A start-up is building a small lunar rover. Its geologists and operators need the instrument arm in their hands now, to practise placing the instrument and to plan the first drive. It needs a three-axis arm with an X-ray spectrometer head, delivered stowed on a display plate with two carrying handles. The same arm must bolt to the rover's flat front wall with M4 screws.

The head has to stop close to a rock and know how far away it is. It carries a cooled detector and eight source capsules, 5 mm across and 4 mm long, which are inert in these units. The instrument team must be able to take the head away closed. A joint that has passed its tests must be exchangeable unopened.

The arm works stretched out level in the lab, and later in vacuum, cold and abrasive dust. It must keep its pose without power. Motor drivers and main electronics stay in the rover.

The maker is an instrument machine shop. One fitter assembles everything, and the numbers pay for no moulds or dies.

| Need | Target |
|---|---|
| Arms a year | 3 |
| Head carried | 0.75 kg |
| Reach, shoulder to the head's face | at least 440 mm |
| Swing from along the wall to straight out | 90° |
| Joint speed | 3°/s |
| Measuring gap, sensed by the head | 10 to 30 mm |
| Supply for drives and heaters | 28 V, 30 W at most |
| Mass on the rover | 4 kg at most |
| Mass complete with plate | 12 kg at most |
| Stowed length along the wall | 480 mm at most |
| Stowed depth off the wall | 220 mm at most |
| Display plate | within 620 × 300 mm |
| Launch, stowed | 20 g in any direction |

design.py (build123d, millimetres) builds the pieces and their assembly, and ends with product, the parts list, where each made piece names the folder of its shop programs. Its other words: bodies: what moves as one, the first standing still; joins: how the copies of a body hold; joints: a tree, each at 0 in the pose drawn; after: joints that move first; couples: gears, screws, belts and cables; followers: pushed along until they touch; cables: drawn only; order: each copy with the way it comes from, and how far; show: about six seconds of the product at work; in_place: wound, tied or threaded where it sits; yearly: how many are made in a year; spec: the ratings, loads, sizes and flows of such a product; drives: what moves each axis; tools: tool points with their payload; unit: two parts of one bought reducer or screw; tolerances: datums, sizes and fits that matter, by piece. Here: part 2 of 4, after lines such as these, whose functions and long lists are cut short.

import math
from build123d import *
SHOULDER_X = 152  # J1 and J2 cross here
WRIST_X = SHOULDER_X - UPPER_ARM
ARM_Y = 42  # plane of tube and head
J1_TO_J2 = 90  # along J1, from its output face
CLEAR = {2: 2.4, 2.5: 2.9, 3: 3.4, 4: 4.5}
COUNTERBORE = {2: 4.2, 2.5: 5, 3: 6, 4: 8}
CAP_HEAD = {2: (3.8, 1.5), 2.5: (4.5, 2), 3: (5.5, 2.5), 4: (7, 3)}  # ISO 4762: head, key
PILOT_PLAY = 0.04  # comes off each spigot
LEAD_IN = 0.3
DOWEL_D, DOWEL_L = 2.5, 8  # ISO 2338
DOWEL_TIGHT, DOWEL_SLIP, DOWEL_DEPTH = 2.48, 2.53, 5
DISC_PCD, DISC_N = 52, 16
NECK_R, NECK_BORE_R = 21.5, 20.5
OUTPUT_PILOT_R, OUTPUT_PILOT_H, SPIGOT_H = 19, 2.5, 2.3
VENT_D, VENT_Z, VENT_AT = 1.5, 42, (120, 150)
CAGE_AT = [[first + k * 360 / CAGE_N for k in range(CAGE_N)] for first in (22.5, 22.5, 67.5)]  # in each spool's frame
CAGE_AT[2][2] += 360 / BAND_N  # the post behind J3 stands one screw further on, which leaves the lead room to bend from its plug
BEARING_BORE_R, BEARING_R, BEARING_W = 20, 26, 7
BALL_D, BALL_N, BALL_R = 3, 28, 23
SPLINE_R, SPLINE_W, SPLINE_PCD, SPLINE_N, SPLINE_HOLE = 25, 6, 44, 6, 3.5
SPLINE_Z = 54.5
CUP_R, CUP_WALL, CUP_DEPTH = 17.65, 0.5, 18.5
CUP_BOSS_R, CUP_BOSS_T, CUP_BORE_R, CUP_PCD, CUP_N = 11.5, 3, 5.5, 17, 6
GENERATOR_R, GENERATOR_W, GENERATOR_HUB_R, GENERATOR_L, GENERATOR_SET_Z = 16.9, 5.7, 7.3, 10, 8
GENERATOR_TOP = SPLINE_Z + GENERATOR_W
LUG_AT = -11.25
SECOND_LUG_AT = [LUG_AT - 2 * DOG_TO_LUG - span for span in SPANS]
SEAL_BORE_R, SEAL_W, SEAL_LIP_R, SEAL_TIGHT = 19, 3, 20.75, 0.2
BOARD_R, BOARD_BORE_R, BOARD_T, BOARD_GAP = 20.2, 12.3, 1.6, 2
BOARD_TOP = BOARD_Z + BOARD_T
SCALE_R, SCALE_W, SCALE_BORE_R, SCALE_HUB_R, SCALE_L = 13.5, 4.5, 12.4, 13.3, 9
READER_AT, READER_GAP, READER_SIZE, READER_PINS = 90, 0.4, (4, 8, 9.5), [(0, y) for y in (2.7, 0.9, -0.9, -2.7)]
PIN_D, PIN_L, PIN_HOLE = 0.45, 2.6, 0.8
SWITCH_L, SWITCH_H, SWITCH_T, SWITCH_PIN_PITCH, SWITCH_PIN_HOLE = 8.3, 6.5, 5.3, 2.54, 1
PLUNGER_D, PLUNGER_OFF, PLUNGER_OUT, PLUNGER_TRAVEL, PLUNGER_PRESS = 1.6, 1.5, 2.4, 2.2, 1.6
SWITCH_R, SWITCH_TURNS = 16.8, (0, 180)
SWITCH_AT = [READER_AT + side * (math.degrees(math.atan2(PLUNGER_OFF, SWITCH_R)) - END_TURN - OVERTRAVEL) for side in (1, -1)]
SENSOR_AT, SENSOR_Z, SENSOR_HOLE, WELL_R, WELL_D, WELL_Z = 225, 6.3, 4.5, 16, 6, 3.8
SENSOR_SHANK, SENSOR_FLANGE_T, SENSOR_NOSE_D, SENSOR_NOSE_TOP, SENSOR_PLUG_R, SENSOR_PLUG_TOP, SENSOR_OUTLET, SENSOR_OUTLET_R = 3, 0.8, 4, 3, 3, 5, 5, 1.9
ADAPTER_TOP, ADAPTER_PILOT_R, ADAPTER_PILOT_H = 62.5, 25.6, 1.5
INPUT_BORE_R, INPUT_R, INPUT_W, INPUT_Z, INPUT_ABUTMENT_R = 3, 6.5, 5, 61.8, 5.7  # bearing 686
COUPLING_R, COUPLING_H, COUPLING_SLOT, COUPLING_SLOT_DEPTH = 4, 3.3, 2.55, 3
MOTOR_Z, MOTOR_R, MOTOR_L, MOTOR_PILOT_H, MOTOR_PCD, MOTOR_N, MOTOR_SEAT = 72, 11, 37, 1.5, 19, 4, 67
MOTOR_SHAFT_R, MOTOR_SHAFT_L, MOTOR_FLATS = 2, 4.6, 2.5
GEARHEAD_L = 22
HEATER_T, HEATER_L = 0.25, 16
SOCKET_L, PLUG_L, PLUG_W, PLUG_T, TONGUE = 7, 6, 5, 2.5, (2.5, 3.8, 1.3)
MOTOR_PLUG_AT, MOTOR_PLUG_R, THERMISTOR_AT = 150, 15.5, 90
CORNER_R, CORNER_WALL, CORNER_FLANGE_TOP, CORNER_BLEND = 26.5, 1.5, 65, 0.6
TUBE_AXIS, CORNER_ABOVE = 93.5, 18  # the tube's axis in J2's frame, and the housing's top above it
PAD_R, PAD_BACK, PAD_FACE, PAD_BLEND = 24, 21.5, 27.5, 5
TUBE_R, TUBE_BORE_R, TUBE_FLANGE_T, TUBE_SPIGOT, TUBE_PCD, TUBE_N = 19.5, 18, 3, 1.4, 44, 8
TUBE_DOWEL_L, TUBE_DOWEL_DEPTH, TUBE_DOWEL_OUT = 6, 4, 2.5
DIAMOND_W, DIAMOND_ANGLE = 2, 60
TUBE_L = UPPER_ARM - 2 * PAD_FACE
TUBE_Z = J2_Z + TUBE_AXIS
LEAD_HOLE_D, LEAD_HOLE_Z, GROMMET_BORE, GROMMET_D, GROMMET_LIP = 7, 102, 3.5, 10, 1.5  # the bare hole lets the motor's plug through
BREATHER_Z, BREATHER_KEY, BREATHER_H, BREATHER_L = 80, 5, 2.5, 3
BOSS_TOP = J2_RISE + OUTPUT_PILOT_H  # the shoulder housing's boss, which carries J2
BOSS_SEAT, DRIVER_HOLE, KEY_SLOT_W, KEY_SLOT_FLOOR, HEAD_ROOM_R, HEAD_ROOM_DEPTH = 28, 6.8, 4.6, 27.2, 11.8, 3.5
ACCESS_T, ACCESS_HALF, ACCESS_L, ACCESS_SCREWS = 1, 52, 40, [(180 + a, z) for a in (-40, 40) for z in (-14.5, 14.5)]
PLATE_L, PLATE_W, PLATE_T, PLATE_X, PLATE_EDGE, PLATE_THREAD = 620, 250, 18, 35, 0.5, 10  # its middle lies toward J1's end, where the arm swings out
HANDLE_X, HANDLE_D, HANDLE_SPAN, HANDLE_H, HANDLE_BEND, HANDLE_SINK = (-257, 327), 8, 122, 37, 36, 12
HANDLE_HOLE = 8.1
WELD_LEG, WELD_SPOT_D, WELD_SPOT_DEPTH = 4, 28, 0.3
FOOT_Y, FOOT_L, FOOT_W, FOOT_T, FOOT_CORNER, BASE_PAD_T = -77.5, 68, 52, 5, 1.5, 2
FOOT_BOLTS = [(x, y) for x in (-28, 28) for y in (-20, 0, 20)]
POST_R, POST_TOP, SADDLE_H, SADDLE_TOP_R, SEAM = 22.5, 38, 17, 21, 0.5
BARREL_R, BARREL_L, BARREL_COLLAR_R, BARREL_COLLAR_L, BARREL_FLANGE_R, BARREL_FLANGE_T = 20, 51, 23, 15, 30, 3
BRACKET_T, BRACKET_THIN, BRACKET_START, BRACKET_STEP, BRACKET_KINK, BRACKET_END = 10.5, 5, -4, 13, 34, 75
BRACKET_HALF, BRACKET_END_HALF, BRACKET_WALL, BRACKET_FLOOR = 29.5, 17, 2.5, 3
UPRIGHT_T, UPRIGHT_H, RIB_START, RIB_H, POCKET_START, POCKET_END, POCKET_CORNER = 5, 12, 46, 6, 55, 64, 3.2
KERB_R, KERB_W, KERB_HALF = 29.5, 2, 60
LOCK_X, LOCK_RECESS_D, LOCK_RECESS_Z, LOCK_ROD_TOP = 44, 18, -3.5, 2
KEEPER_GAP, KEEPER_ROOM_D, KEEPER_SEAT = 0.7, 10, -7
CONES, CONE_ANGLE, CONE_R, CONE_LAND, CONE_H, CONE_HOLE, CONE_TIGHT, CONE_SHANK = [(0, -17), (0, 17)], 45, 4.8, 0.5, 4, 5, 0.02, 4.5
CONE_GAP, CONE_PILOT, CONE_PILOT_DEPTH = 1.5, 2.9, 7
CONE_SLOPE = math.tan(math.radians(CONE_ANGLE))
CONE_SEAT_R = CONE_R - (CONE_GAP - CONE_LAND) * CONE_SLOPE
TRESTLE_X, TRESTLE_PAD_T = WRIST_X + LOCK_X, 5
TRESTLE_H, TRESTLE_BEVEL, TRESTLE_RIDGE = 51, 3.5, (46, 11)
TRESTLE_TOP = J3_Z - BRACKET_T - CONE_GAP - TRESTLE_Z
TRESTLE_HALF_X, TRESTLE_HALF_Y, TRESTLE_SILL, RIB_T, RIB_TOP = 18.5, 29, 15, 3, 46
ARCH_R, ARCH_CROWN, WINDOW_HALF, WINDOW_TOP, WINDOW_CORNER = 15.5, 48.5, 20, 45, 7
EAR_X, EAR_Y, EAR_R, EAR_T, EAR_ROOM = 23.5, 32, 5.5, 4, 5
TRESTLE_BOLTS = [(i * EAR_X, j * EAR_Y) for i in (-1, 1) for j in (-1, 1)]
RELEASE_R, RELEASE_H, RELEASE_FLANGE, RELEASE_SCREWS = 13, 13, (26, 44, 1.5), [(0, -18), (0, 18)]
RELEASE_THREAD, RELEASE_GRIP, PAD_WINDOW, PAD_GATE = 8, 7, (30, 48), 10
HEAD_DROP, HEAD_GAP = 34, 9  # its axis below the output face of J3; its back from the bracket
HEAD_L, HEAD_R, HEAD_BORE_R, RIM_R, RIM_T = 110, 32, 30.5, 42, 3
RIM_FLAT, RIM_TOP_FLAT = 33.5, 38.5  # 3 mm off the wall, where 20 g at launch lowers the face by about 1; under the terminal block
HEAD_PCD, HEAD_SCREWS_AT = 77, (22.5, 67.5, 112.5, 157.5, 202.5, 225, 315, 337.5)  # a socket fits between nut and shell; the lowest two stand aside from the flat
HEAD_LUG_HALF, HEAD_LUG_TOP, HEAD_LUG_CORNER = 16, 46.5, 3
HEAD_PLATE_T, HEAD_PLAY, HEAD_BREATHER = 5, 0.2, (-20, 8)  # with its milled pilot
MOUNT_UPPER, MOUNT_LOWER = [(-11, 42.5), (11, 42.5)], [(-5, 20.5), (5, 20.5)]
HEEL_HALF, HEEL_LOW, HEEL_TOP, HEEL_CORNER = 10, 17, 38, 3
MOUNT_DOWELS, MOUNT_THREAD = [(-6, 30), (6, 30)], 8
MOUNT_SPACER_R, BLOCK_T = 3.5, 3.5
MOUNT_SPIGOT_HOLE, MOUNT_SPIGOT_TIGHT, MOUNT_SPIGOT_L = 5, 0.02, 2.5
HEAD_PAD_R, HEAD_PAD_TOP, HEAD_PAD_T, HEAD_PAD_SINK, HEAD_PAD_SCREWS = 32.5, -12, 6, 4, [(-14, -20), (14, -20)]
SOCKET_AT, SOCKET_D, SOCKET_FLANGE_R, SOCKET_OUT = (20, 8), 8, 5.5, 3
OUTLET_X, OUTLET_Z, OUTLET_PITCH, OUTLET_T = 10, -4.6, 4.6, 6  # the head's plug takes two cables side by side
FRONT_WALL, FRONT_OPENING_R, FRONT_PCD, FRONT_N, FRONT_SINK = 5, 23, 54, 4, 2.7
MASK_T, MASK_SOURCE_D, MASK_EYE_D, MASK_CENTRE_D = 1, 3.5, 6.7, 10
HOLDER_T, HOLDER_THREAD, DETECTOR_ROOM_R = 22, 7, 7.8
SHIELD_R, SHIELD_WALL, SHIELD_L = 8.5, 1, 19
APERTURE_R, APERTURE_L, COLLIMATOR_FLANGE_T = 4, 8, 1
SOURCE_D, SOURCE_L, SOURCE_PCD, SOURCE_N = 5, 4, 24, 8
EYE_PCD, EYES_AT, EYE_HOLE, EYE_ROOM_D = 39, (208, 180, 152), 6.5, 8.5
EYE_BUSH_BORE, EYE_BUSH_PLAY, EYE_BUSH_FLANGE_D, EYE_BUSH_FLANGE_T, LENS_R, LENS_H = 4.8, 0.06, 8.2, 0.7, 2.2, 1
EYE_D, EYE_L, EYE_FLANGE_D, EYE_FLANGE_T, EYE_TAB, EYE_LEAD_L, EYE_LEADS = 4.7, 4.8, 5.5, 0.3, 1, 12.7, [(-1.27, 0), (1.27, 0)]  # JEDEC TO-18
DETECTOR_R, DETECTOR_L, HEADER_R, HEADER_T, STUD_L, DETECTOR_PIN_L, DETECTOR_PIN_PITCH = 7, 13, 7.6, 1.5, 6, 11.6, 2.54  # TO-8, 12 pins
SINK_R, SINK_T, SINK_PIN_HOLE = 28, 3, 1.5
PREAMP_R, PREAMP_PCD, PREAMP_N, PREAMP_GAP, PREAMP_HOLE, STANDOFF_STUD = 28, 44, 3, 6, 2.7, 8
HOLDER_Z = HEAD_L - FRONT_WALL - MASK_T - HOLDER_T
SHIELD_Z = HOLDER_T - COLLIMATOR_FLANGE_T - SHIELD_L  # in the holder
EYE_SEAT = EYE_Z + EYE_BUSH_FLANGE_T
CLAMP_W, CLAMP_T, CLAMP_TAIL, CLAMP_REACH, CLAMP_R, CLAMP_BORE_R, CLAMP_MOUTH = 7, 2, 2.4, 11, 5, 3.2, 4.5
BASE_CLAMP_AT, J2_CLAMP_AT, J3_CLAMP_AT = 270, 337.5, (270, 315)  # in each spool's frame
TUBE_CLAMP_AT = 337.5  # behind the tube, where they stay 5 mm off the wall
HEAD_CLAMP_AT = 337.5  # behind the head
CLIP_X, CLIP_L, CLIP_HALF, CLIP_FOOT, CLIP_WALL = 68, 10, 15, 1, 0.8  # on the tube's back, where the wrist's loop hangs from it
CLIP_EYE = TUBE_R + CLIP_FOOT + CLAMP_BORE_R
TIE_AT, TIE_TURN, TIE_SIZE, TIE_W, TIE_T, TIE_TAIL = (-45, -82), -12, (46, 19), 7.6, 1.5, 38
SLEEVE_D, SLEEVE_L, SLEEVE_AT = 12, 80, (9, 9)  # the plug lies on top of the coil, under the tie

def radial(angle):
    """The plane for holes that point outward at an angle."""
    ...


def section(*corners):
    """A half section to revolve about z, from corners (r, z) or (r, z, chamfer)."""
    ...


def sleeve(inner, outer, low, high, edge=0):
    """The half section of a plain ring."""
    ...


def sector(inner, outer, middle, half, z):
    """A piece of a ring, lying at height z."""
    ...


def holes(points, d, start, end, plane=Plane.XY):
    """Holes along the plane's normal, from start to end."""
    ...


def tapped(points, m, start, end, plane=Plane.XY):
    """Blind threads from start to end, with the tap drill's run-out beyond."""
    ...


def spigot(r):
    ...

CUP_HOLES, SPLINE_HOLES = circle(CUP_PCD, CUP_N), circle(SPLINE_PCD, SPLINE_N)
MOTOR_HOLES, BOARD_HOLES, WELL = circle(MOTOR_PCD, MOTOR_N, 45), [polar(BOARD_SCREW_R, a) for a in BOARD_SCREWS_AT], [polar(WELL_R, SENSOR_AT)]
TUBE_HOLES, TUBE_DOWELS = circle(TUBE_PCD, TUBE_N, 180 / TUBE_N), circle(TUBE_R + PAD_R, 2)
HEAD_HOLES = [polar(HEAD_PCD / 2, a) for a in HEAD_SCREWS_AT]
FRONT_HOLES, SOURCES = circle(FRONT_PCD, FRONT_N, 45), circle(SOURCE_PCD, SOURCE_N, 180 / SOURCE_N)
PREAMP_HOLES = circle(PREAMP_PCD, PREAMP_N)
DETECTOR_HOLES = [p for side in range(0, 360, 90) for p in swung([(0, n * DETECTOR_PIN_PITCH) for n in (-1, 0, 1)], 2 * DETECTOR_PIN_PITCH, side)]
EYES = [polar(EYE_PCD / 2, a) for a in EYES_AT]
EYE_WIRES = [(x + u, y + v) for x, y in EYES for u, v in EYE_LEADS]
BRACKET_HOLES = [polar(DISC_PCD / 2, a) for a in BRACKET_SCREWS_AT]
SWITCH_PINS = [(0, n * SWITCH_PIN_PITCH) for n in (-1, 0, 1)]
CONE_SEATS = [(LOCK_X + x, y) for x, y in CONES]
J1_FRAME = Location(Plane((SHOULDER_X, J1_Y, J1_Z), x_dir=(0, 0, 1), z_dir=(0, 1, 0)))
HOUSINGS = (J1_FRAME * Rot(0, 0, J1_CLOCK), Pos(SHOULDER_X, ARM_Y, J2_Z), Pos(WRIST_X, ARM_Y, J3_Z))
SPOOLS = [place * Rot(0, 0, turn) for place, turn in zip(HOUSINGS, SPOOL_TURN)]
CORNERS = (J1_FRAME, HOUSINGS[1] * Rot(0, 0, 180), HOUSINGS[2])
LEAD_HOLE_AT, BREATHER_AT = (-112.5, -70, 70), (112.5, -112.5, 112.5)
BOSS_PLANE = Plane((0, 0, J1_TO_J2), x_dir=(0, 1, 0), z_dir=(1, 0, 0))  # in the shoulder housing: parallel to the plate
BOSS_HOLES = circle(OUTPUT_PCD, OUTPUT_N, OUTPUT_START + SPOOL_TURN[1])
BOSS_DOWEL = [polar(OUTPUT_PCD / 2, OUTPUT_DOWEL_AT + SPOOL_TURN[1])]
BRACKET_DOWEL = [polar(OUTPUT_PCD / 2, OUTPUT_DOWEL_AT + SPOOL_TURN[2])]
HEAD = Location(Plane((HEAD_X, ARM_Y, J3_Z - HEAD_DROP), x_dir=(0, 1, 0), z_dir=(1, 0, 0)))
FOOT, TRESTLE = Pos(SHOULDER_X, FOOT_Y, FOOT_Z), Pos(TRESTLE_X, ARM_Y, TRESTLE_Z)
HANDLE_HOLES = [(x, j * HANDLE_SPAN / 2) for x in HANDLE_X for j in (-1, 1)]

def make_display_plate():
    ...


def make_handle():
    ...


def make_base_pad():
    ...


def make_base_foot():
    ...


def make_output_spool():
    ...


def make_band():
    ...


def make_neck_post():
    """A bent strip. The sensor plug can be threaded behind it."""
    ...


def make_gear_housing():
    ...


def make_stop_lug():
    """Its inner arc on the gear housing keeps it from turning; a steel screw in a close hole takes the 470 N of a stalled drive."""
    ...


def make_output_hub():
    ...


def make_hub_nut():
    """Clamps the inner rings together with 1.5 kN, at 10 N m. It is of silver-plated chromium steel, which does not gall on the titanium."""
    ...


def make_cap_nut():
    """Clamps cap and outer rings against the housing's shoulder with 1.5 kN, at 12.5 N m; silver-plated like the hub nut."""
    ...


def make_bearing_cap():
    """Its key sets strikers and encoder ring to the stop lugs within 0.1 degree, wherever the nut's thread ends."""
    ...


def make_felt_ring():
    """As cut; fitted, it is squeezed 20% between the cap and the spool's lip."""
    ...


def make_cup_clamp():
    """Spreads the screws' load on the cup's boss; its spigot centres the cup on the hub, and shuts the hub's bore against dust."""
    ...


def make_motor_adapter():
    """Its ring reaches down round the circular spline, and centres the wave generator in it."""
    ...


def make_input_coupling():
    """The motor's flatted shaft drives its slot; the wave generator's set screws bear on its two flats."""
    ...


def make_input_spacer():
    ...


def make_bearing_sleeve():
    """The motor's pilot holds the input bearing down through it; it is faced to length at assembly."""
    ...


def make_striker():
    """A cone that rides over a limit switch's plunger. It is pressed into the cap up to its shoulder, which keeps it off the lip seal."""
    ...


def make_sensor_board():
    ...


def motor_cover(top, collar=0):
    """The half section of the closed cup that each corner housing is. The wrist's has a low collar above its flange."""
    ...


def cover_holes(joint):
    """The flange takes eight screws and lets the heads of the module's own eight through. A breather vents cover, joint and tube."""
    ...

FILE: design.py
def make_shoulder_housing():
    """Covers J1's motor; its boss is the pilot of J2's spool. A driver reaches the six screws through holes in the far wall."""
    top = TUBE_AXIS + CORNER_ABOVE
    with BuildPart() as housing:
        with BuildSketch(BOSS_PLANE):
            Circle(spigot(OUTPUT_PILOT_R))
        extrude(amount=BOSS_TOP)
        chamfer(housing.edges().group_by(Axis.X)[-1], LEAD_IN)
        holes([(0, 0)], 2 * (CORNER_R - CORNER_WALL), ADAPTER_TOP, top - CORNER_WALL)
        revolve(motor_cover(top), Axis.Z)
        holes(BOSS_HOLES, DRIVER_HOLE, -CORNER_R, BOSS_SEAT, BOSS_PLANE)
        holes(BOSS_HOLES, CLEAR[3], 0, BOSS_TOP, BOSS_PLANE)
        holes(BOSS_DOWEL, DOWEL_TIGHT, BOSS_TOP, BOSS_TOP - DOWEL_DEPTH, BOSS_PLANE)
        holes([(0, 0)], 2 * HEAD_ROOM_R, BOSS_TOP - HEAD_ROOM_DEPTH, BOSS_TOP, BOSS_PLANE)
        with BuildSketch(BOSS_PLANE.offset(KEY_SLOT_FLOOR)):  # lets the key through to the uppermost flange screw
            Rectangle(KEY_SLOT_W, 2 * OUTPUT_PILOT_R + 2)
        extrude(amount=BOSS_TOP, mode=Mode.SUBTRACT)
        for angle, z in ACCESS_SCREWS:
            holes([(0, J1_TO_J2 + z)], 2, 0, CORNER_R, radial(angle))
        cover_holes(0)
    return housing.part


def make_access_cover():
    """Shuts the driver's holes under the shoulder housing; it is bedded in silicone."""
    with BuildPart() as cover:
        extrude(sector(CORNER_R, CORNER_R + ACCESS_T, 180, ACCESS_HALF, 0), ACCESS_L / 2, both=True)
        for angle, z in ACCESS_SCREWS:
            holes([(0, z)], CLEAR[2], 0, CORNER_R + 2 * ACCESS_T, radial(angle))
    return cover.part


def make_tube():
    inner, end = TUBE_L / 2 - TUBE_FLANGE_T, TUBE_L / 2
    half = [(TUBE_R, inner), (PAD_R, inner), (PAD_R, end, LEAD_IN), (spigot(TUBE_R), end), (spigot(TUBE_R), end + TUBE_SPIGOT, LEAD_IN), (TUBE_BORE_R, end + TUBE_SPIGOT)]
    with BuildPart() as tube:
        revolve(section(*half, *[(r, -z, *edge) for r, z, *edge in reversed(half)]), Axis.Z)
        holes(TUBE_HOLES, CLEAR[2], -end, end)
        holes(TUBE_DOWELS, DOWEL_SLIP, -end, end)
    return tube.part


def bracket_plan():
    with BuildSketch() as plan:
        half = [(BRACKET_START, BRACKET_HALF), (BRACKET_KINK, BRACKET_HALF), (BRACKET_END - UPRIGHT_T, BRACKET_END_HALF), (BRACKET_END, BRACKET_END_HALF)]
        Polygon(*[(x, -y) for x, y in half], *reversed(half), align=None)
    return plan.sketch


def make_head_bracket():
    """From the output face of J3, along +x to the head. Its cone seats are hard anodised."""
    upright = BRACKET_END - UPRIGHT_T
    taper = (BRACKET_HALF - BRACKET_END_HALF) / (upright - BRACKET_KINK)
    end = Plane.YZ.shift_origin((0, 0, -HEAD_DROP))
    with BuildPart() as bracket:
        with BuildSketch(Plane.XZ):
            Polygon((BRACKET_START, -BRACKET_THIN), (BRACKET_STEP, -BRACKET_THIN), (BRACKET_STEP, -BRACKET_T), (BRACKET_END, -BRACKET_T), (BRACKET_END, UPRIGHT_H),
                    (upright, UPRIGHT_H), (upright, RIB_H), (RIB_START, 0), (BRACKET_START, 0), align=None)
        extrude(amount=BRACKET_HALF, both=True)
        extrude(bracket_plan(), 2 * UPRIGHT_H, both=True, mode=Mode.INTERSECT)
        for floor, start, stop in ((0, BRACKET_KINK, upright), (BRACKET_FLOOR - BRACKET_T, POCKET_START, POCKET_END)):  # between the ribs, and the pocket below
            wide, narrow = [BRACKET_HALF - BRACKET_WALL - taper * (x - BRACKET_KINK) for x in (start, stop)]
            with BuildSketch(Plane.XY.offset(floor)) as pocket:
                Polygon((start, -wide), (stop, -narrow), (stop, narrow), (start, wide), align=None)
                fillet(pocket.vertices(), POCKET_CORNER)
            extrude(amount=3 * UPRIGHT_H, mode=Mode.SUBTRACT)
        with BuildSketch():  # the spigot, and the kerb round the joint's disc
            Circle(spigot(OUTPUT_PILOT_R))
            add(sector(KERB_R, KERB_R + KERB_W, 0, KERB_HALF, 0))
            add(bracket_plan(), mode=Mode.INTERSECT)
        extrude(amount=SPIGOT_H, dir=(0, 0, 1))
        with BuildSketch(end.offset(upright)):  # the upright goes on below, behind the head's heel
            with Locations((0, HEEL_LOW)):
                Rectangle(2 * HEEL_HALF, HEEL_TOP - HEEL_LOW, align=(Align.CENTER, Align.MIN))
        extrude(amount=UPRIGHT_T)
        holes([(0, 0)], 2 * HEAD_ROOM_R, -BRACKET_T, SPIGOT_H)
        holes(BRACKET_HOLES, CLEAR[2.5], -BRACKET_T, 0)
        holes([p for p in BRACKET_HOLES if p[0] > BRACKET_STEP], COUNTERBORE[2.5], -BRACKET_T, -BRACKET_THIN)
        holes(BRACKET_DOWEL, DOWEL_TIGHT, SPIGOT_H, SPIGOT_H - DOWEL_DEPTH)
        holes([(LOCK_X, 0)], CLEAR[3], -BRACKET_T, 0)
        holes([(LOCK_X, 0)], LOCK_RECESS_D, LOCK_RECESS_Z, 0)
        holes([(LOCK_X, 0)], KEEPER_ROOM_D, -BRACKET_T, KEEPER_SEAT)
        holes(CONE_SEATS, CONE_PILOT, -BRACKET_T, CONE_PILOT_DEPTH - BRACKET_T)
        with Locations(*[(x, y, -BRACKET_T) for x, y in CONE_SEATS]):
            Cone(CONE_SEAT_R, 0, CONE_SEAT_R / CONE_SLOPE, align=(Align.CENTER, Align.CENTER, Align.MIN), mode=Mode.SUBTRACT)
        holes(MOUNT_UPPER, 3, upright, BRACKET_END, end)
        holes(MOUNT_LOWER, CLEAR[3], upright, BRACKET_END, end)
        holes(MOUNT_DOWELS, DOWEL_SLIP, BRACKET_END - DOWEL_DEPTH, BRACKET_END, end)
    return bracket.part


# ================================================================ sensor head
def rim_flat(y, low, high):
    """Cuts a rim flat at y."""
    with Locations((0, y + math.copysign(RIM_R / 2, y), (low + high) / 2)):
        Box(2 * RIM_R, RIM_R, high - low, mode=Mode.SUBTRACT)


def make_head_plate():
    with BuildPart() as plate:
        with BuildSketch() as outline:
            Circle(RIM_R)
            Rectangle(2 * HEAD_LUG_HALF, HEAD_LUG_TOP, align=(Align.CENTER, Align.MIN))
            fillet([v for v in outline.vertices() if v.Y > HEAD_R], HEAD_LUG_CORNER)
        extrude(amount=RIM_T)
        rim_flat(-RIM_FLAT, 0, RIM_T)
        with BuildSketch():
            Circle(HEAD_BORE_R - HEAD_PLAY / 2)
        extrude(amount=HEAD_PLATE_T)
        chamfer(plate.edges().group_by(Axis.Z)[-1], LEAD_IN)
        with BuildSketch():  # the heel
            with Locations((0, HEEL_LOW)):
                RectangleRounded(2 * HEEL_HALF, HEEL_TOP - HEEL_LOW, HEEL_CORNER, align=(Align.CENTER, Align.MIN))
        extrude(amount=-HEAD_GAP)
        holes(HEAD_HOLES, CLEAR[2.5], 0, RIM_T)
        holes(MOUNT_UPPER, MOUNT_SPIGOT_HOLE, 0, RIM_T)
        tapped(MOUNT_LOWER, 3, -HEAD_GAP, MOUNT_THREAD - HEAD_GAP)
        holes(MOUNT_DOWELS, DOWEL_TIGHT, -HEAD_GAP, DOWEL_DEPTH - HEAD_GAP)
        holes(HEAD_PAD_SCREWS, 2.5, 0, HEAD_PLATE_T)
        holes([SOCKET_AT], SOCKET_D, 0, HEAD_PLATE_T)
        holes([HEAD_BREATHER], 3, 0, HEAD_PLATE_T)
    return plate.part


def make_head_shell():
    """The head's radiator: polished and then clear anodised, it stays bright (absorptance 0.2) and has an emittance of 0.77."""
    wall = HEAD_L - FRONT_WALL
    with BuildPart() as shell:
        revolve(section((HEAD_BORE_R, RIM_T, LEAD_IN), (RIM_R, RIM_T, LEAD_IN), (RIM_R, 2 * RIM_T), (HEAD_R, 2 * RIM_T),
                        (HEAD_R, HEAD_L - RIM_T), (RIM_R, HEAD_L - RIM_T), (RIM_R, HEAD_L, LEAD_IN), (FRONT_OPENING_R, HEAD_L, LEAD_IN), (FRONT_OPENING_R, wall), (HEAD_BORE_R, wall)), Axis.Z)
        rim_flat(-RIM_FLAT, 0, HEAD_L)
        rim_flat(RIM_TOP_FLAT, 0, 2 * RIM_T)
        holes(HEAD_HOLES, CLEAR[2.5], RIM_T, 2 * RIM_T)
        holes(FRONT_HOLES, CLEAR[2.5], wall, HEAD_L)
        holes(FRONT_HOLES, COUNTERBORE[2.5], HEAD_L - FRONT_SINK, HEAD_L)
    return shell.part


def make_terminal_block():
    """Spreads the load of the upper screws."""
    low = RIM_TOP_FLAT + 0.2
    with BuildPart() as block:
        with BuildSketch():
            with Locations((0, (low + HEAD_LUG_TOP) / 2)):
                RectangleRounded(2 * HEAD_LUG_HALF, HEAD_LUG_TOP - low, HEAD_LUG_CORNER / 2)
        extrude(amount=BLOCK_T)
        holes(MOUNT_UPPER, CLEAR[3], 0, BLOCK_T)
    return block.part


def make_mount_spacer():
    """Pressed into the head plate, it stands as high as the heel."""
    bore, shank = CLEAR[3] / 2, (MOUNT_SPIGOT_HOLE + MOUNT_SPIGOT_TIGHT) / 2
    with BuildPart() as spacer:
        revolve(section((bore, -HEAD_GAP), (MOUNT_SPACER_R, -HEAD_GAP), (MOUNT_SPACER_R, 0), (shank, 0), (shank, MOUNT_SPIGOT_L, LEAD_IN), (bore, MOUNT_SPIGOT_L)), Axis.Z)
    return spacer.part


def make_insulating_bush():
    """Keeps a can of the range sensor, which is one of its electrodes, off holder and mask."""
    bore, body, flange = EYE_BUSH_BORE / 2, (EYE_HOLE - EYE_BUSH_PLAY) / 2, EYE_BUSH_FLANGE_D / 2
    with BuildPart() as bush:
        revolve(section((bore, 0), (flange, 0), (flange, EYE_BUSH_FLANGE_T), (body, EYE_BUSH_FLANGE_T), (body, EYE_L, LEAD_IN), (bore, EYE_L)), Axis.Z)
    return bush.part


def make_head_pad():
    """Shields the head's back from the cold trestle."""
    with BuildPart() as pad:
        with BuildSketch() as outline:
            Circle(HEAD_PAD_R)
            with Locations((0, HEAD_PAD_TOP)):
                Rectangle(2 * HEAD_PAD_R, 2 * HEAD_PAD_R, align=(Align.CENTER, Align.MIN), mode=Mode.SUBTRACT)
            fillet(outline.vertices(), 1.5)
        extrude(amount=-HEAD_PAD_T)
        holes(HEAD_PAD_SCREWS, CLEAR[2.5], -HEAD_PAD_T, 0)
        holes(HEAD_PAD_SCREWS, COUNTERBORE[2.5], -HEAD_PAD_T, HEAD_PAD_SINK - HEAD_PAD_T)
    return pad.part


def make_source_holder():
    """Carries the sources round the detector's tantalum shield. The mask hides all its steel from the target, and the collimator from the detector."""
    r, bore = spigot(HEAD_BORE_R) - 0.03, SHIELD_R + 0.05
    with BuildPart() as holder:
        revolve(section((DETECTOR_ROOM_R, 0, LEAD_IN), (r, 0, SEAM), (r, HOLDER_T, SEAM), (bore, HOLDER_T, LEAD_IN), (bore, SHIELD_Z), (DETECTOR_ROOM_R, SHIELD_Z)), Axis.Z)
        holes(SOURCES, SOURCE_D, HOLDER_T - SOURCE_L, HOLDER_T)
        holes(EYES, EYE_HOLE, 0, HOLDER_T)
        holes(EYES, EYE_ROOM_D, 0, EYE_SEAT)
        tapped(FRONT_HOLES, 2.5, HOLDER_T, HOLDER_T - HOLDER_THREAD)
        tapped(PREAMP_HOLES, 2.5, 0, HOLDER_THREAD)
    return holder.part


def make_collimator():
    body, flange = SHIELD_R - SHIELD_WALL - 0.05, -COLLIMATOR_FLANGE_T
    with BuildPart() as collimator:
        revolve(section((APERTURE_R, -APERTURE_L), (body, -APERTURE_L, LEAD_IN), (body, flange), (SHIELD_R, flange), (SHIELD_R, 0), (APERTURE_R, 0)), Axis.Z)
    return collimator.part


def make_heat_sink():
    """The detector's stud draws its header onto this plate, which spreads the cooler's 1.6 W over the holder's back: 1.5 K/W so far."""
    with BuildPart() as sink:
        with BuildSketch():
            Circle(SINK_R)
        extrude(amount=SINK_T)
        holes([(0, 0)], CLEAR[3], 0, SINK_T)
        holes(DETECTOR_HOLES, SINK_PIN_HOLE, 0, SINK_T)
        holes(PREAMP_HOLES, PREAMP_HOLE, 0, SINK_T)
        holes(EYES, EYE_ROOM_D, 0, SINK_T)
    return sink.part


def make_source_mask():
    with BuildPart() as mask:
        with BuildSketch():
            Circle(HEAD_BORE_R - 0.3)
            Circle(MASK_CENTRE_D / 2, mode=Mode.SUBTRACT)
        extrude(amount=MASK_T)
        holes(SOURCES, MASK_SOURCE_D, 0, MASK_T)
        holes(EYES, MASK_EYE_D, 0, MASK_T)
        holes(FRONT_HOLES, CLEAR[2.5], 0, MASK_T)
    return mask.part


def make_source_dummy():
    with BuildPart() as source:
        revolve(section((0, 0), (SOURCE_D / 2 - 0.05, 0), (SOURCE_D / 2 - 0.05, SOURCE_L, LEAD_IN), (0, SOURCE_L)), Axis.Z)
    return source.part


def make_preamplifier_board():
    with BuildPart() as board:
        with BuildSketch():
            Circle(PREAMP_R)
        extrude(amount=BOARD_T)
        holes(PREAMP_HOLES, PREAMP_HOLE, 0, BOARD_T)
        holes(DETECTOR_HOLES + EYE_WIRES, PIN_HOLE, 0, BOARD_T)
    return board.part


# ================================================================ launch lock and harness fittings
def trestle_side(foot, top):
    """The trestle's outline from one side: its ribs lean in from the ears."""
    half = [(foot, 0), (foot, EAR_T), (top, RIB_TOP), (top, TRESTLE_H)]
    return [*half, *[(-u, z) for u, z in reversed(half)]]

def make_trestle():
    foot_x, foot_y = EAR_X + EAR_R, EAR_Y + EAR_R
    with BuildPart() as trestle:
        with BuildSketch(Plane.XZ) as front:
            Polygon(*trestle_side(foot_x, TRESTLE_HALF_X), align=None)
            chamfer(front.vertices().group_by(Axis.Y)[-1], TRESTLE_BEVEL)
        extrude(amount=foot_y, both=True)
        with BuildSketch(Plane.YZ):
            Polygon(*trestle_side(foot_y, TRESTLE_HALF_Y), align=None)
            with Locations((0, (TRESTLE_SILL + WINDOW_TOP) / 2)):
                RectangleRounded(2 * WINDOW_HALF, WINDOW_TOP - TRESTLE_SILL, WINDOW_CORNER, mode=Mode.SUBTRACT)
        extrude(amount=foot_x, both=True, mode=Mode.INTERSECT)
        with BuildSketch(Plane.XZ) as arch:
            with Locations((0, ARCH_CROWN - ARCH_R)):
                Circle(ARCH_R)
                Rectangle(2 * ARCH_R, ARCH_CROWN - ARCH_R - TRESTLE_SILL, align=(Align.CENTER, Align.MAX))
            fillet(arch.vertices().group_by(Axis.Y)[0], 3.2)
        extrude(amount=foot_y, both=True, mode=Mode.SUBTRACT)
        with BuildSketch():  # four ears stand out from the frame
            RectangleRounded(2 * foot_x, 2 * foot_y, EAR_R)
            with Locations((0, TRESTLE_HALF_Y + EAR_R), (0, -TRESTLE_HALF_Y - EAR_R)):
                Rectangle(2 * ARCH_R, 2 * EAR_R, mode=Mode.SUBTRACT)
            with Locations((TRESTLE_HALF_X + EAR_R, 0), (-TRESTLE_HALF_X - EAR_R, 0)):
                Rectangle(2 * EAR_R, 2 * (EAR_Y - EAR_ROOM - RIB_T), mode=Mode.SUBTRACT)
        extrude(amount=TRESTLE_H, mode=Mode.INTERSECT)
        with BuildSketch(Plane.XY.offset(EAR_T)):  # room for the bolts between the ribs
            with GridLocations(2 * (EAR_X + EAR_ROOM), 2 * (EAR_Y + EAR_ROOM), 2, 2):
                RectangleRounded(4 * EAR_ROOM, 4 * EAR_ROOM, EAR_ROOM)
        extrude(amount=TRESTLE_H, mode=Mode.SUBTRACT)
        with BuildSketch(Plane.XY.offset(TRESTLE_H)):
            SlotOverall(*TRESTLE_RIDGE, rotation=90)
        extrude(amount=TRESTLE_TOP - TRESTLE_H)
        holes([(0, 0)], CLEAR[3], WINDOW_TOP, TRESTLE_TOP)
        holes(CONES, CONE_HOLE, WINDOW_TOP, TRESTLE_TOP)
        holes([(0, 0)], 2 * RELEASE_R + 0.2, 0, TRESTLE_SILL)
        holes(TRESTLE_BOLTS, CLEAR[4], 0, EAR_T)
        tapped(RELEASE_SCREWS, 3, 0, RELEASE_THREAD)
    return trestle.part


def make_lock_cone():
    """It frees itself at any friction under 1; its dry film has 0.1 on the hard anodised seat, and does not cold-weld to it."""
    shank, tip = (CONE_HOLE + CONE_TIGHT) / 2, CONE_R - (CONE_H - CONE_LAND) * CONE_SLOPE
    with BuildPart() as cone:
        revolve(section((0, -CONE_SHANK), (shank, -CONE_SHANK, LEAD_IN), (shank, 0), (CONE_R, 0), (CONE_R, CONE_LAND), (tip, CONE_H), (0, CONE_H)), Axis.Z)
    return cone.part


def make_trestle_pad():
    """Open at the back for the release unit's cable."""
    with BuildPart() as pad:
        with BuildSketch():
            RectangleRounded(2 * (EAR_X + EAR_R), 2 * (EAR_Y + EAR_R), EAR_R)
            RectangleRounded(*PAD_WINDOW, 3, mode=Mode.SUBTRACT)
            Rectangle(PAD_GATE, 2 * EAR_Y, align=(Align.CENTER, Align.MIN), mode=Mode.SUBTRACT)
        extrude(amount=TRESTLE_PAD_T)
        holes(TRESTLE_BOLTS, CLEAR[4], 0, TRESTLE_PAD_T)
    return pad.part


def make_cable_clamp():
    """Lies under a flange screw. The bundle is pressed through its mouth, packed with tape and laced."""
    with BuildPart() as clamp:
        with BuildSketch(Plane.XZ) as side:
            with Locations((-CLAMP_TAIL, 0)):
                Rectangle(CLAMP_TAIL + CLAMP_REACH, CLAMP_T, align=Align.MIN)
            with Locations((CLAMP_REACH, CLAMP_T / 2)):
                Circle(CLAMP_R)
                Circle(CLAMP_BORE_R, mode=Mode.SUBTRACT)
                Rectangle(CLAMP_R, CLAMP_MOUTH, align=(Align.MIN, Align.CENTER), mode=Mode.SUBTRACT)
            fillet([v for v in side.vertices() if 0 < v.X < CLAMP_REACH - CLAMP_BORE_R - 1], 1.1)
        extrude(amount=CLAMP_W / 2, both=True)
        holes([(0, 0)], CLEAR[2.5], 0, CLAMP_T)
    return clamp.part


# ================================================================ bought parts
def turned(*corners):
    with BuildPart() as part:
        revolve(section(*corners), Axis.Z)
    return part.part


def plain_ring(bore, outside, height):
    with BuildPart() as part:
        revolve(sleeve(bore / 2, outside / 2, 0, height), Axis.Z)
    return part.part


def make_cap_screw(m, length):
    head, key = CAP_HEAD[m]
    with BuildPart() as screw:
        revolve(section((0, -length), (m / 2, -length, 0.12 * m), (m / 2, 0), (head / 2, 0), (head / 2, m, 0.08 * m), (0, m)), Axis.Z)
        with BuildSketch(Plane.XY.offset(m)):
            RegularPolygon(key / 2, 6, major_radius=False)
        extrude(amount=-0.55 * m, mode=Mode.SUBTRACT)
    return screw.part


def make_set_screw():
    with BuildPart() as screw:
        revolve(section((0, -4), (1.5, -4, 0.36), (1.5, 0), (0, 0)), Axis.Z)
        with BuildSketch():
            RegularPolygon(0.75, 6, major_radius=False)
        extrude(amount=-1.56, mode=Mode.SUBTRACT)
    return screw.part


def make_nut(m, key, height):
    with BuildPart() as nut:
        with BuildSketch():
            RegularPolygon(key / 2, 6, major_radius=False)
            Circle(m / 2, mode=Mode.SUBTRACT)
        extrude(amount=height)
    return nut.part


def make_dowel(length):
    return turned((0, 0), (DOWEL_D / 2, 0, DOWEL_D / 10), (DOWEL_D / 2, length, DOWEL_D / 10), (0, length))


def make_tube_dowel():
    """Its head bears on two lands across the line of the dowels, and is relieved along it."""
    with BuildPart() as pin:
        add(make_dowel(TUBE_DOWEL_L))
        with BuildSketch():
            Circle(DOWEL_D)
            side, tip = DIAMOND_W / 2, DIAMOND_W / 2 / math.tan(math.radians(DIAMOND_ANGLE / 2))
            Polygon((side, 0), (0, tip), (-side, 0), (0, -tip), align=None, mode=Mode.SUBTRACT)
        extrude(amount=TUBE_DOWEL_OUT, mode=Mode.SUBTRACT)
    return pin.part


def bearing_ring(inner, outer):
    with BuildPart() as ring:
        revolve(sleeve(inner, outer, 0, BEARING_W, LEAD_IN), Axis.Z)
        with Locations((0, 0, BEARING_W / 2)):
            Torus(BALL_R, 0.52 * BALL_D, mode=Mode.SUBTRACT)
    return ring.part


def make_bearing_outer_ring():
    return bearing_ring(BALL_R + 0.3 * BALL_D, BEARING_R)


def make_bearing_inner_ring():
    return bearing_ring(BEARING_BORE_R, BALL_R - 0.3 * BALL_D)


def make_bearing_balls():
    with BuildPart() as balls:
        revolve(sleeve(BALL_R - 0.5, BALL_R + 0.5, BEARING_W / 2 + 0.4, BEARING_W / 2 + 2), Axis.Z)  # the cage
        with Locations((0, 0, BEARING_W / 2)), PolarLocations(BALL_R, BALL_N):
            Sphere(BALL_D / 2, rotation=(180, 0, 0))
    return balls.part


def make_circular_spline():
    with BuildPart() as ring:  # the fine teeth are drawn as smooth faces
        revolve(section((CUP_R + 0.15, 0), (SPLINE_R, 0, SEAM), (SPLINE_R, SPLINE_W, SEAM), (CUP_R + 0.15, SPLINE_W)), Axis.Z)
        holes(SPLINE_HOLES, SPLINE_HOLE, 0, SPLINE_W)
    return ring.part


def make_flexspline():
    low, wall = -CUP_DEPTH, CUP_R - 0.2
    with BuildPart() as cup:
        revolve(section((CUP_BORE_R, low), (CUP_BOSS_R, low), (CUP_BOSS_R, low + 0.2), (wall, low + 0.2, 1.5), (wall, -CUP_WALL), (CUP_R, 0), (CUP_R, SPLINE_W), (wall - CUP_WALL, SPLINE_W),
                        (wall - CUP_WALL, low + 0.2 + CUP_WALL, 1.2), (CUP_BOSS_R, low + 0.2 + CUP_WALL), (CUP_BOSS_R, low + CUP_BOSS_T), (CUP_BORE_R, low + CUP_BOSS_T)), Axis.Z)
        holes(CUP_HOLES, SPLINE_HOLE, low, low + CUP_BOSS_T)
    return cup.part


def make_wave_generator():
    """Fitted with its hub inside the cup; its ellipse of a few tenths isn't drawn"""
    with BuildPart() as plug:
        revolve(section((INPUT_BORE_R, 0), (GENERATOR_R, 0, LEAD_IN), (GENERATOR_R, GENERATOR_W, LEAD_IN), (GENERATOR_HUB_R, GENERATOR_W), (GENERATOR_HUB_R, GENERATOR_L), (INPUT_BORE_R, GENERATOR_L)), Axis.Z)
        revolve(sleeve(13.6, 15.6, SPLINE_W / 2, SPLINE_W), Axis.Z, mode=Mode.SUBTRACT)  # between the races of its thin bearing
        with Locations((0, 0, SPLINE_W / 2)), PolarLocations(14.6, 23):
            Sphere(1.25)
        for plane in (Plane.YZ, Plane.XZ):
            holes([(0, GENERATOR_SET_Z)], 3, 0, GENERATOR_HUB_R, plane)
    return plug.part


def make_gearmotor():
    """Planetary head, flat brushless motor with Hall sensors, and a magnetic detent at the back."""
    r = MOTOR_R
    with BuildPart() as motor:
        revolve(section((MOTOR_SHAFT_R + 0.05, -MOTOR_PILOT_H), (INPUT_R - 0.01, -MOTOR_PILOT_H, LEAD_IN), (INPUT_R - 0.01, 0), (r, 0), (r, GEARHEAD_L, LEAD_IN), (r - 1, GEARHEAD_L), (r - 1, GEARHEAD_L + 0.6),
                        (r, GEARHEAD_L + 0.6), (r, MOTOR_L - 3, SEAM), (r - 3, MOTOR_L - 3), (r - 3, MOTOR_L, SEAM), (0, MOTOR_L), (0, 6), (MOTOR_SHAFT_R + 0.05, 6)), Axis.Z)
        holes(MOTOR_HOLES, 2, 0, 4)
    return motor.part


def make_gearmotor_shaft():
    with BuildPart() as shaft:
        revolve(section((0, -MOTOR_SHAFT_L), (MOTOR_SHAFT_R, -MOTOR_SHAFT_L, LEAD_IN), (MOTOR_SHAFT_R, 5.9), (0, 5.9)), Axis.Z)
        with Locations((0, 0, -MOTOR_SHAFT_L)), GridLocations(0, MOTOR_FLATS + 2, 1, 2):
            Box(3 * MOTOR_SHAFT_R, 2, 2 * COUPLING_SLOT_DEPTH, mode=Mode.SUBTRACT)
    return shaft.part


def make_lip_seal():
    """Tight on the cap. Its lip is drawn free; it runs in the spool's neck and points toward the dust."""
    tight, case, heel = SEAL_BORE_R - SEAL_TIGHT / 2, SEAL_BORE_R + 0.4, 0.8
    return turned((tight, 0), (case + 0.6, 0), (SEAL_LIP_R, SEAL_W - 1), (SEAL_LIP_R, SEAL_W - 0.5), (SEAL_LIP_R - 0.4, SEAL_W - 0.5), (case + 0.3, heel), (case, heel), (case, SEAL_W), (tight, SEAL_W))


def pins(points, length):
    """Leads that hang from z = 0."""
    with Locations(*points):
        Cylinder(PIN_D / 2, length, align=(Align.CENTER, Align.CENTER, Align.MAX))


def make_encoder_ring():
    """The magnetic tracks lie round the foot of a steel hub."""
    return turned((SCALE_BORE_R, 0), (SCALE_R, 0), (SCALE_R, SCALE_W), (SCALE_HUB_R, SCALE_W), (SCALE_HUB_R, SCALE_L), (SCALE_BORE_R, SCALE_L))


def make_limit_switch():
    """Stands on the board at z = 0, long side along y, with its pins down through it."""
    with BuildPart() as switch:
        Box(SWITCH_T, SWITCH_L, SWITCH_H, align=(Align.CENTER, Align.CENTER, Align.MIN))
        chamfer(switch.edges().filter_by(Axis.X), 0.4)
        with Locations(*SWITCH_PINS):
            Box(0.6, 0.4, PIN_L, align=(Align.CENTER, Align.CENTER, Align.MAX))
        holes([(0, -PLUNGER_OFF)], PLUNGER_D + 0.1, SWITCH_H, SWITCH_H - 1.2 - PLUNGER_TRAVEL)
    return switch.part


def make_switch_plunger():
    with BuildPart() as plunger:
        Cylinder(PLUNGER_D / 2, PLUNGER_OUT + 1.2, align=(Align.CENTER, Align.CENTER, Align.MAX))
        fillet(plunger.edges().group_by(Axis.Z)[-1], PLUNGER_D / 5)
    return plunger.part


def make_read_head():
    with BuildPart() as reader:
        Box(*READER_SIZE, align=(Align.CENTER, Align.CENTER, Align.MIN))
        pins(READER_PINS, PIN_L)
    return reader.part


def block(size):
    with BuildPart() as part:
        Box(*size, align=(Align.CENTER, Align.CENTER, Align.MIN))
    return part.part


def make_grommet():
    """Slit, so that it goes round a lead whose plug is already inside. Its lips are drawn a little apart, as the round wall spreads them."""
    bore, r, lip, half = GROMMET_BORE / 2, LEAD_HOLE_D / 2, GROMMET_D / 2, CORNER_WALL / 2 + 0.2
    with BuildPart() as grommet:
        revolve(section((bore, -half - GROMMET_LIP), (lip, -half - GROMMET_LIP, SEAM), (lip, -half), (r, -half), (r, half), (lip, half), (lip, half + GROMMET_LIP, SEAM),
                        (bore, half + GROMMET_LIP)), Axis.Z, 359)
    return grommet.part


def make_breather():
    with BuildPart() as breather:
        with BuildSketch():
            RegularPolygon(BREATHER_KEY / 2, 6, major_radius=False)
        extrude(amount=BREATHER_H)
        Cylinder(1.5, BREATHER_L, align=(Align.CENTER, Align.CENTER, Align.MAX))
        holes([(0, 0)], 3.5, BREATHER_H - LEAD_IN, BREATHER_H)  # down to the sintered disc
        holes([(0, 0)], VENT_D, -BREATHER_L, BREATHER_H - 1.5)
    return breather.part


def keyed_tongue(play):
    """One corner is cut off, so that it goes in one way only."""
    y, z = TONGUE[1] / 2 + play, TONGUE[2] / 2 + play
    with BuildSketch(Plane.YZ.shift_origin((0, 0, PLUG_T / 2))) as tongue:
        Polygon((-y, -z), (y, -z), (y, 0), (y - z, z), (-y, z), align=None)
    return tongue.sketch


def make_joint_socket():
    """Bonded on z = 0, with its mouth at x = 0."""
    with BuildPart() as socket:
        Box(SOCKET_L, PLUG_W, PLUG_T, align=(Align.MAX, Align.CENTER, Align.MIN))
        extrude(keyed_tongue(0.02), -TONGUE[0] - 0.2, mode=Mode.SUBTRACT)
    return socket.part


def make_joint_plug():
    with BuildPart() as plug:
        Box(PLUG_L, PLUG_W, PLUG_T, align=(Align.MIN, Align.CENTER, Align.MIN))
        extrude(keyed_tongue(0), -TONGUE[0])
    return plug.part


def make_sensor_socket():
    """Bonded into the neck, with its flange at z = 0."""
    shank, flange, nose = spigot(SENSOR_HOLE / 2), SENSOR_PLUG_R - 0.25, SENSOR_NOSE_D / 2
    return turned((0, -SENSOR_SHANK), (shank, -SENSOR_SHANK, LEAD_IN), (shank, 0), (flange, 0), (flange, SENSOR_FLANGE_T), (nose, SENSOR_FLANGE_T), (nose, SENSOR_NOSE_TOP), (0, SENSOR_NOSE_TOP))


def make_sensor_plug():
    """Keyed right-angle plug: its lead leaves along +y."""
    with BuildPart() as plug:
        revolve(section((0, SENSOR_FLANGE_T), (SENSOR_PLUG_R, SENSOR_FLANGE_T), (SENSOR_PLUG_R, SENSOR_PLUG_TOP, SEAM), (0, SENSOR_PLUG_TOP)), Axis.Z)
        with BuildSketch(Plane.XZ):
            with Locations((0, SENSOR_NOSE_TOP)):
                Circle(SENSOR_OUTLET_R)
        extrude(amount=-SENSOR_OUTLET)
        holes([(0, 0)], SENSOR_NOSE_D, 0, SENSOR_NOSE_TOP)
    return plug.part


def make_release_unit():
    """Heated, it pulls the launch rod apart at its notch, between trestle and bracket; the long end stays screwed into it."""
    with BuildPart() as unit:
        with BuildSketch():
            RectangleRounded(*RELEASE_FLANGE[:2], 4)
        extrude(amount=-RELEASE_FLANGE[2])
        revolve(section((0, 0), (RELEASE_R, 0), (RELEASE_R, RELEASE_H, SEAM), (0, RELEASE_H)), Axis.Z)
        holes([(0, 0)], 3, RELEASE_H - RELEASE_GRIP - 1, RELEASE_H)
        holes(RELEASE_SCREWS, CLEAR[3], -RELEASE_FLANGE[2], 0)
    return unit.part


def make_rod(length):
    return turned((0, -length), (1.5, -length, LEAD_IN), (1.5, 0, LEAD_IN), (0, 0))


def make_detector():
    """A cooled silicon drift detector behind a beryllium window; its header bears at z = 0."""
    with BuildPart() as detector:
        revolve(section((0, -STUD_L), (1.5, -STUD_L, LEAD_IN), (1.5, 0), (HEADER_R, 0), (HEADER_R, HEADER_T), (DETECTOR_R, HEADER_T), (DETECTOR_R, DETECTOR_L, 1), (APERTURE_R, DETECTOR_L),
                        (APERTURE_R, DETECTOR_L - 0.5), (0, DETECTOR_L - 0.5)), Axis.Z)
        pins(DETECTOR_HOLES, DETECTOR_PIN_L)
    return detector.part


def make_eye(lens):
    """A TO-18 can with a lens or a flat window; the top of its flange bears at z = 0."""
    with BuildPart() as eye:
        with BuildSketch():
            Circle(EYE_FLANGE_D / 2)
            with Locations(Rot(0, 0, 45)):
                Rectangle(EYE_FLANGE_D / 2 + EYE_TAB, EYE_TAB, align=(Align.MIN, Align.CENTER))
        extrude(amount=-EYE_FLANGE_T)
        revolve(section((0, 0), (EYE_D / 2, 0), (EYE_D / 2, EYE_L, LEAD_IN), (0, EYE_L)), Axis.Z)
        if lens:
            with Locations((0, 0, EYE_L + LENS_H - LENS_R)):
                Sphere(LENS_R)
        pins(EYE_LEADS, EYE_FLANGE_T + EYE_LEAD_L)
    return eye.part


def make_standoff():
    with BuildPart() as standoff:
        with BuildSketch():
            RegularPolygon(2.5, 6, major_radius=False)
        extrude(amount=-PREAMP_GAP)
        Cylinder(1.25, STANDOFF_STUD, align=(Align.CENTER, Align.CENTER, Align.MIN))
        holes([(0, 0)], 2.5, -PREAMP_GAP, -1)
    return standoff.part


def make_head_socket():
    r = SOCKET_D / 2
    return turned((0, -SOCKET_OUT), (r, -SOCKET_OUT), (r, -1), (SOCKET_FLANGE_R, -1), (SOCKET_FLANGE_R, 0), (r, 0), (r, 7, LEAD_IN), (0, 7))


def make_head_plug():
    """Keyed right-angle plug: it slips over the socket, and its two cables leave along +x."""
    with BuildPart() as plug:
        revolve(section((0, -8), (SOCKET_FLANGE_R, -8, 1), (SOCKET_FLANGE_R, -1), (0, -1)), Axis.Z)
        with BuildSketch(Plane.YZ):
            with Locations((0, OUTLET_Z)):
                SlotCenterToCenter(OUTLET_PITCH, OUTLET_T)
        extrude(amount=OUTLET_X)
        holes([(0, 0)], SOCKET_D + PILOT_PLAY, 0, -SOCKET_OUT)
    return plug.part


def make_cable_clip():
    """Its foot is bonded to the tube, whose axis is z."""
    with BuildPart() as clip:
        with BuildSketch():
            add(sector(TUBE_R, TUBE_R + CLIP_FOOT, 0, CLIP_HALF, 0))
            with Locations((CLIP_EYE, 0)):
                Circle(CLAMP_BORE_R + CLIP_WALL)
                Circle(CLAMP_BORE_R - 0.1, mode=Mode.SUBTRACT)
                Rectangle(CLAMP_R, CLAMP_MOUTH, align=(Align.MIN, Align.CENTER), mode=Mode.SUBTRACT)
        extrude(amount=CLIP_L / 2, both=True)
    return clip.part


def make_cable_tie():
    with BuildPart() as tie:
        with BuildSketch(Plane.YZ):
            for grow, mode in ((TIE_T, Mode.ADD), (0, Mode.SUBTRACT)):
                SlotOverall(TIE_SIZE[0] + 2 * grow, TIE_SIZE[1] + 2 * grow, mode=mode)
                with Locations(SLEEVE_AT):
                    Circle(SLEEVE_D / 2 + grow, mode=mode)
        extrude(amount=TIE_W / 2, both=True)
        with Locations((0, SLEEVE_AT[0], SLEEVE_AT[1] + SLEEVE_D / 2 + TIE_T + 2.5)):  # its ratchet head
            Box(11, 10, 6)
            Box(TIE_W + 0.6, 2 * TIE_T, 3, align=(Align.CENTER, Align.CENTER, Align.MIN), mode=Mode.SUBTRACT)
        with BuildSketch(Plane.XY.offset(-TIE_SIZE[1] / 2)):  # its tail, which lies out from under the coil
            Polygon((-TIE_W / 3, 0), (-TIE_W / 3, TIE_W - TIE_TAIL), (-1, -TIE_TAIL), (1, -TIE_TAIL), (TIE_W / 3, TIE_W - TIE_TAIL), (TIE_W / 3, 0), align=None)
        extrude(amount=-TIE_T)
    return tie.part


def make_weld_fillet():
    """A ring of filler round a handle's leg, drawn as fused."""
    bore = HANDLE_HOLE / 2
    return turned((bore, 0), (bore + WELD_LEG, 0), (bore + 0.5, WELD_LEG), (bore + 0.1, WELD_LEG))


def make_rover_plug():
    """The plugs of the two bundles, back to back in their sleeve, are drawn as one piece"""
    return turned((0, -SLEEVE_L / 2), (SLEEVE_D / 2, -SLEEVE_L / 2, 1.5), (SLEEVE_D / 2, SLEEVE_L / 2, 1.5), (0, SLEEVE_L / 2))


# ================================================================ assembly
FLIP = Rot(180, 0, 0)


def at(frames, z, points=((0, 0),), flip=False):
    """Places at height z in each frame; flipped, a screw goes in from below."""
    frames = [frames] if isinstance(frames, Location) else frames
    return [frame * Pos(x, y, z) * (FLIP if flip else Location()) for frame in frames for x, y in points]


def round_at(frame, angle, r, z):
    """A place on a circle, with its x pointing outward."""
    return frame * Rot(0, 0, angle) * Pos(r, 0, z)


def outward(frame, angle, r, z):
    """The same, with its z pointing outward."""
    return round_at(frame, angle, r, z) * Rot(0, 90, 0)


def others(points, angles, start=0):
    """Those of a bolt circle that carry no cable clamp or post."""
    return [p for k, p in enumerate(points) if start + k * 360 / len(points) not in angles]


SWITCHES = [round_at(frame, a, SWITCH_R, BOARD_TOP) * Rot(0, 0, turn) for frame in SPOOLS for a, turn in zip(SWITCH_AT, SWITCH_TURNS)]
PRESSED = [PLUNGER_PRESS, 0, 0, 0, 0, 0]  # stowed, J1 stands on its first switch
PLUNGERS = [place * Pos(0, -PLUNGER_OFF, SWITCH_H + PLUNGER_OUT - pressed) for place, pressed in zip(SWITCHES, PRESSED)]
LUGS = [round_at(frame, a, 0, SPLINE_Z) for frame, second in zip(HOUSINGS, SECOND_LUG_AT) for a in (LUG_AT, second)]
BASE_CLAMP = round_at(SPOOLS[0], BASE_CLAMP_AT, DISC_PCD / 2, -BARREL_FLANGE_T) * FLIP
DISC_CLAMPS = [round_at(SPOOLS[1], J2_CLAMP_AT, DISC_PCD / 2, 0) * FLIP, *[round_at(SPOOLS[2], a, DISC_PCD / 2, 0) * FLIP for a in J3_CLAMP_AT]]
TUBE = Location(Plane(((SHOULDER_X + WRIST_X) / 2, ARM_Y, TUBE_Z), x_dir=(0, 1, 0), z_dir=(1, 0, 0)))
TUBE_ENDS, TUBE_SEAT = (TUBE * FLIP, TUBE), TUBE_L / 2 - TUBE_FLANGE_T
TUBE_CLAMP_ANGLES = (360 - TUBE_CLAMP_AT, TUBE_CLAMP_AT)  # as seen from each end
TUBE_SCREWS = [at(end, TUBE_SEAT, others(TUBE_HOLES, [a], 180 / TUBE_N), flip=True) for end, a in zip(TUBE_ENDS, TUBE_CLAMP_ANGLES)]
TUBE_CLAMPS = [round_at(end, a, TUBE_PCD / 2, TUBE_SEAT) * FLIP for end, a in zip(TUBE_ENDS, TUBE_CLAMP_ANGLES)]
HEAD_CLAMP = round_at(HEAD, HEAD_CLAMP_AT, HEAD_PCD / 2, 0) * FLIP
SHELL_SCREWS = [p for p, a in zip(HEAD_HOLES, HEAD_SCREWS_AT) if a != HEAD_CLAMP_AT]
CLIP = TUBE * Pos(0, 0, CLIP_X)
POSTS = [round_at(frame, a, 0, 0) for frame, angles in zip(SPOOLS, CAGE_AT) for a in angles]
TIE = Pos(*TIE_AT, PLATE_T + TIE_T + TIE_SIZE[1] / 2) * Rot(0, 0, TIE_TURN)
SLEEVE = TIE * Pos(0, *SLEEVE_AT)
BOSS = J1_FRAME * BOSS_PLANE.location
GROMMETS = [outward(frame, a, CORNER_R - CORNER_WALL / 2 - 0.2, LEAD_HOLE_Z) for frame, a in zip(CORNERS, LEAD_HOLE_AT)]
BREATHERS = [*[outward(frame, a, CORNER_R, BREATHER_Z) for frame, a in zip(CORNERS, BREATHER_AT)], *at(HEAD, 0, [HEAD_BREATHER], flip=True)]
MOTOR_PLUGS = [round_at(frame, MOTOR_PLUG_AT, MOTOR_PLUG_R, ADAPTER_TOP + ADAPTER_PILOT_H) * Rot(0, 0, 90) for frame in HOUSINGS]
SENSOR_PLUGS = [outward(frame, SENSOR_AT, NECK_R, SENSOR_Z) for frame in SPOOLS]
LOCK = HOUSINGS[2] * Pos(LOCK_X, 0, 0)
ROD_Z = RELEASE_H - RELEASE_GRIP
HOLDER = HEAD * Pos(0, 0, HOLDER_Z)

if __name__ == "__main__":
    screw = {size: make_cap_screw(*size) for size in ((2, 4), (2, 6), (2, 8), (2, 10), (2.5, 5), (2.5, 6), (2.5, 8), (2.5, 10), (2.5, 12), (3, 6), (3, 8), (3, 10), (3, 12), (3, 20), (4, 16), (4, 20))}
    handle, dowel, set_screw, clamp, grommet, breather = make_handle(), make_dowel(DOWEL_L), make_set_screw(), make_cable_clamp(), make_grommet(), make_breather()
    spool, band, gear_housing, lug, hub, cap = make_output_spool(), make_band(), make_gear_housing(), make_stop_lug(), make_output_hub(), make_bearing_cap()
    hub_nut, cap_nut, felt, seal, cup_clamp, adapter = make_hub_nut(), make_cap_nut(), make_felt_ring(), make_lip_seal(), make_cup_clamp(), make_motor_adapter()
    coupling, spacer, bearing_sleeve, striker, board = make_input_coupling(), make_input_spacer(), make_bearing_sleeve(), make_striker(), make_sensor_board()
    outer_ring, inner_ring, balls = make_bearing_outer_ring(), make_bearing_inner_ring(), make_bearing_balls()
    spline, cup, generator, motor, motor_shaft = make_circular_spline(), make_flexspline(), make_wave_generator(), make_gearmotor(), make_gearmotor_shaft()
    input_outer, input_inner = plain_ring(8.6, 2 * INPUT_R, INPUT_W), plain_ring(2 * INPUT_BORE_R, 8.2, INPUT_W)
    switch, plunger, reader, thermistor = make_limit_switch(), make_switch_plunger(), make_read_head(), block((3, 4, 1.5))
    scale, heater = make_encoder_ring(), plain_ring(2 * MOTOR_R + 0.04, 2 * (MOTOR_R + HEATER_T), HEATER_L)
    board_spacer, end_washer, flat_washer, spring_washer = plain_ring(2.2, 4, BOARD_GAP), plain_ring(3.2, 7, 0.5), plain_ring(4.3, 9, 0.8), plain_ring(4.1, 7, 1.2)
    bush, source, standoff, eye, cone, weld = make_insulating_bush(), make_source_dummy(), make_standoff(), make_eye(lens=False), make_lock_cone(), make_weld_fillet()
    post, mount_spacer, tube_dowel = make_neck_post(), make_mount_spacer(), make_tube_dowel()
    joint_socket, joint_plug, sensor_socket, sensor_plug = make_joint_socket(), make_joint_plug(), make_sensor_socket(), make_sensor_plug()
    nut, shell_nut = make_nut(3, 5.5, 2.4), make_nut(2.5, 5, 2)
    generator_end = GENERATOR_TOP - GENERATOR_L
    assembly = Compound(children=[
        Location() * make_display_plate(),  # Display plate-1
        *[Pos(x, 0, PLATE_T) * handle for x in HANDLE_X],  # Handle
        *[p * weld for p in at(Location(), PLATE_T - WELD_SPOT_DEPTH, HANDLE_HOLES)],  # Weld fillet
        FOOT * Pos(0, 0, -BASE_PAD_T) * make_base_pad(),  # Base pad-1
        FOOT * make_base_foot(),  # Base foot-1
        *[p * spring_washer for p in at(FOOT, FOOT_T, FOOT_BOLTS)],  # Foot washer
        *[p * screw[4, 16] for p in at(FOOT, FOOT_T + 1.2, FOOT_BOLTS)],  # Foot bolt
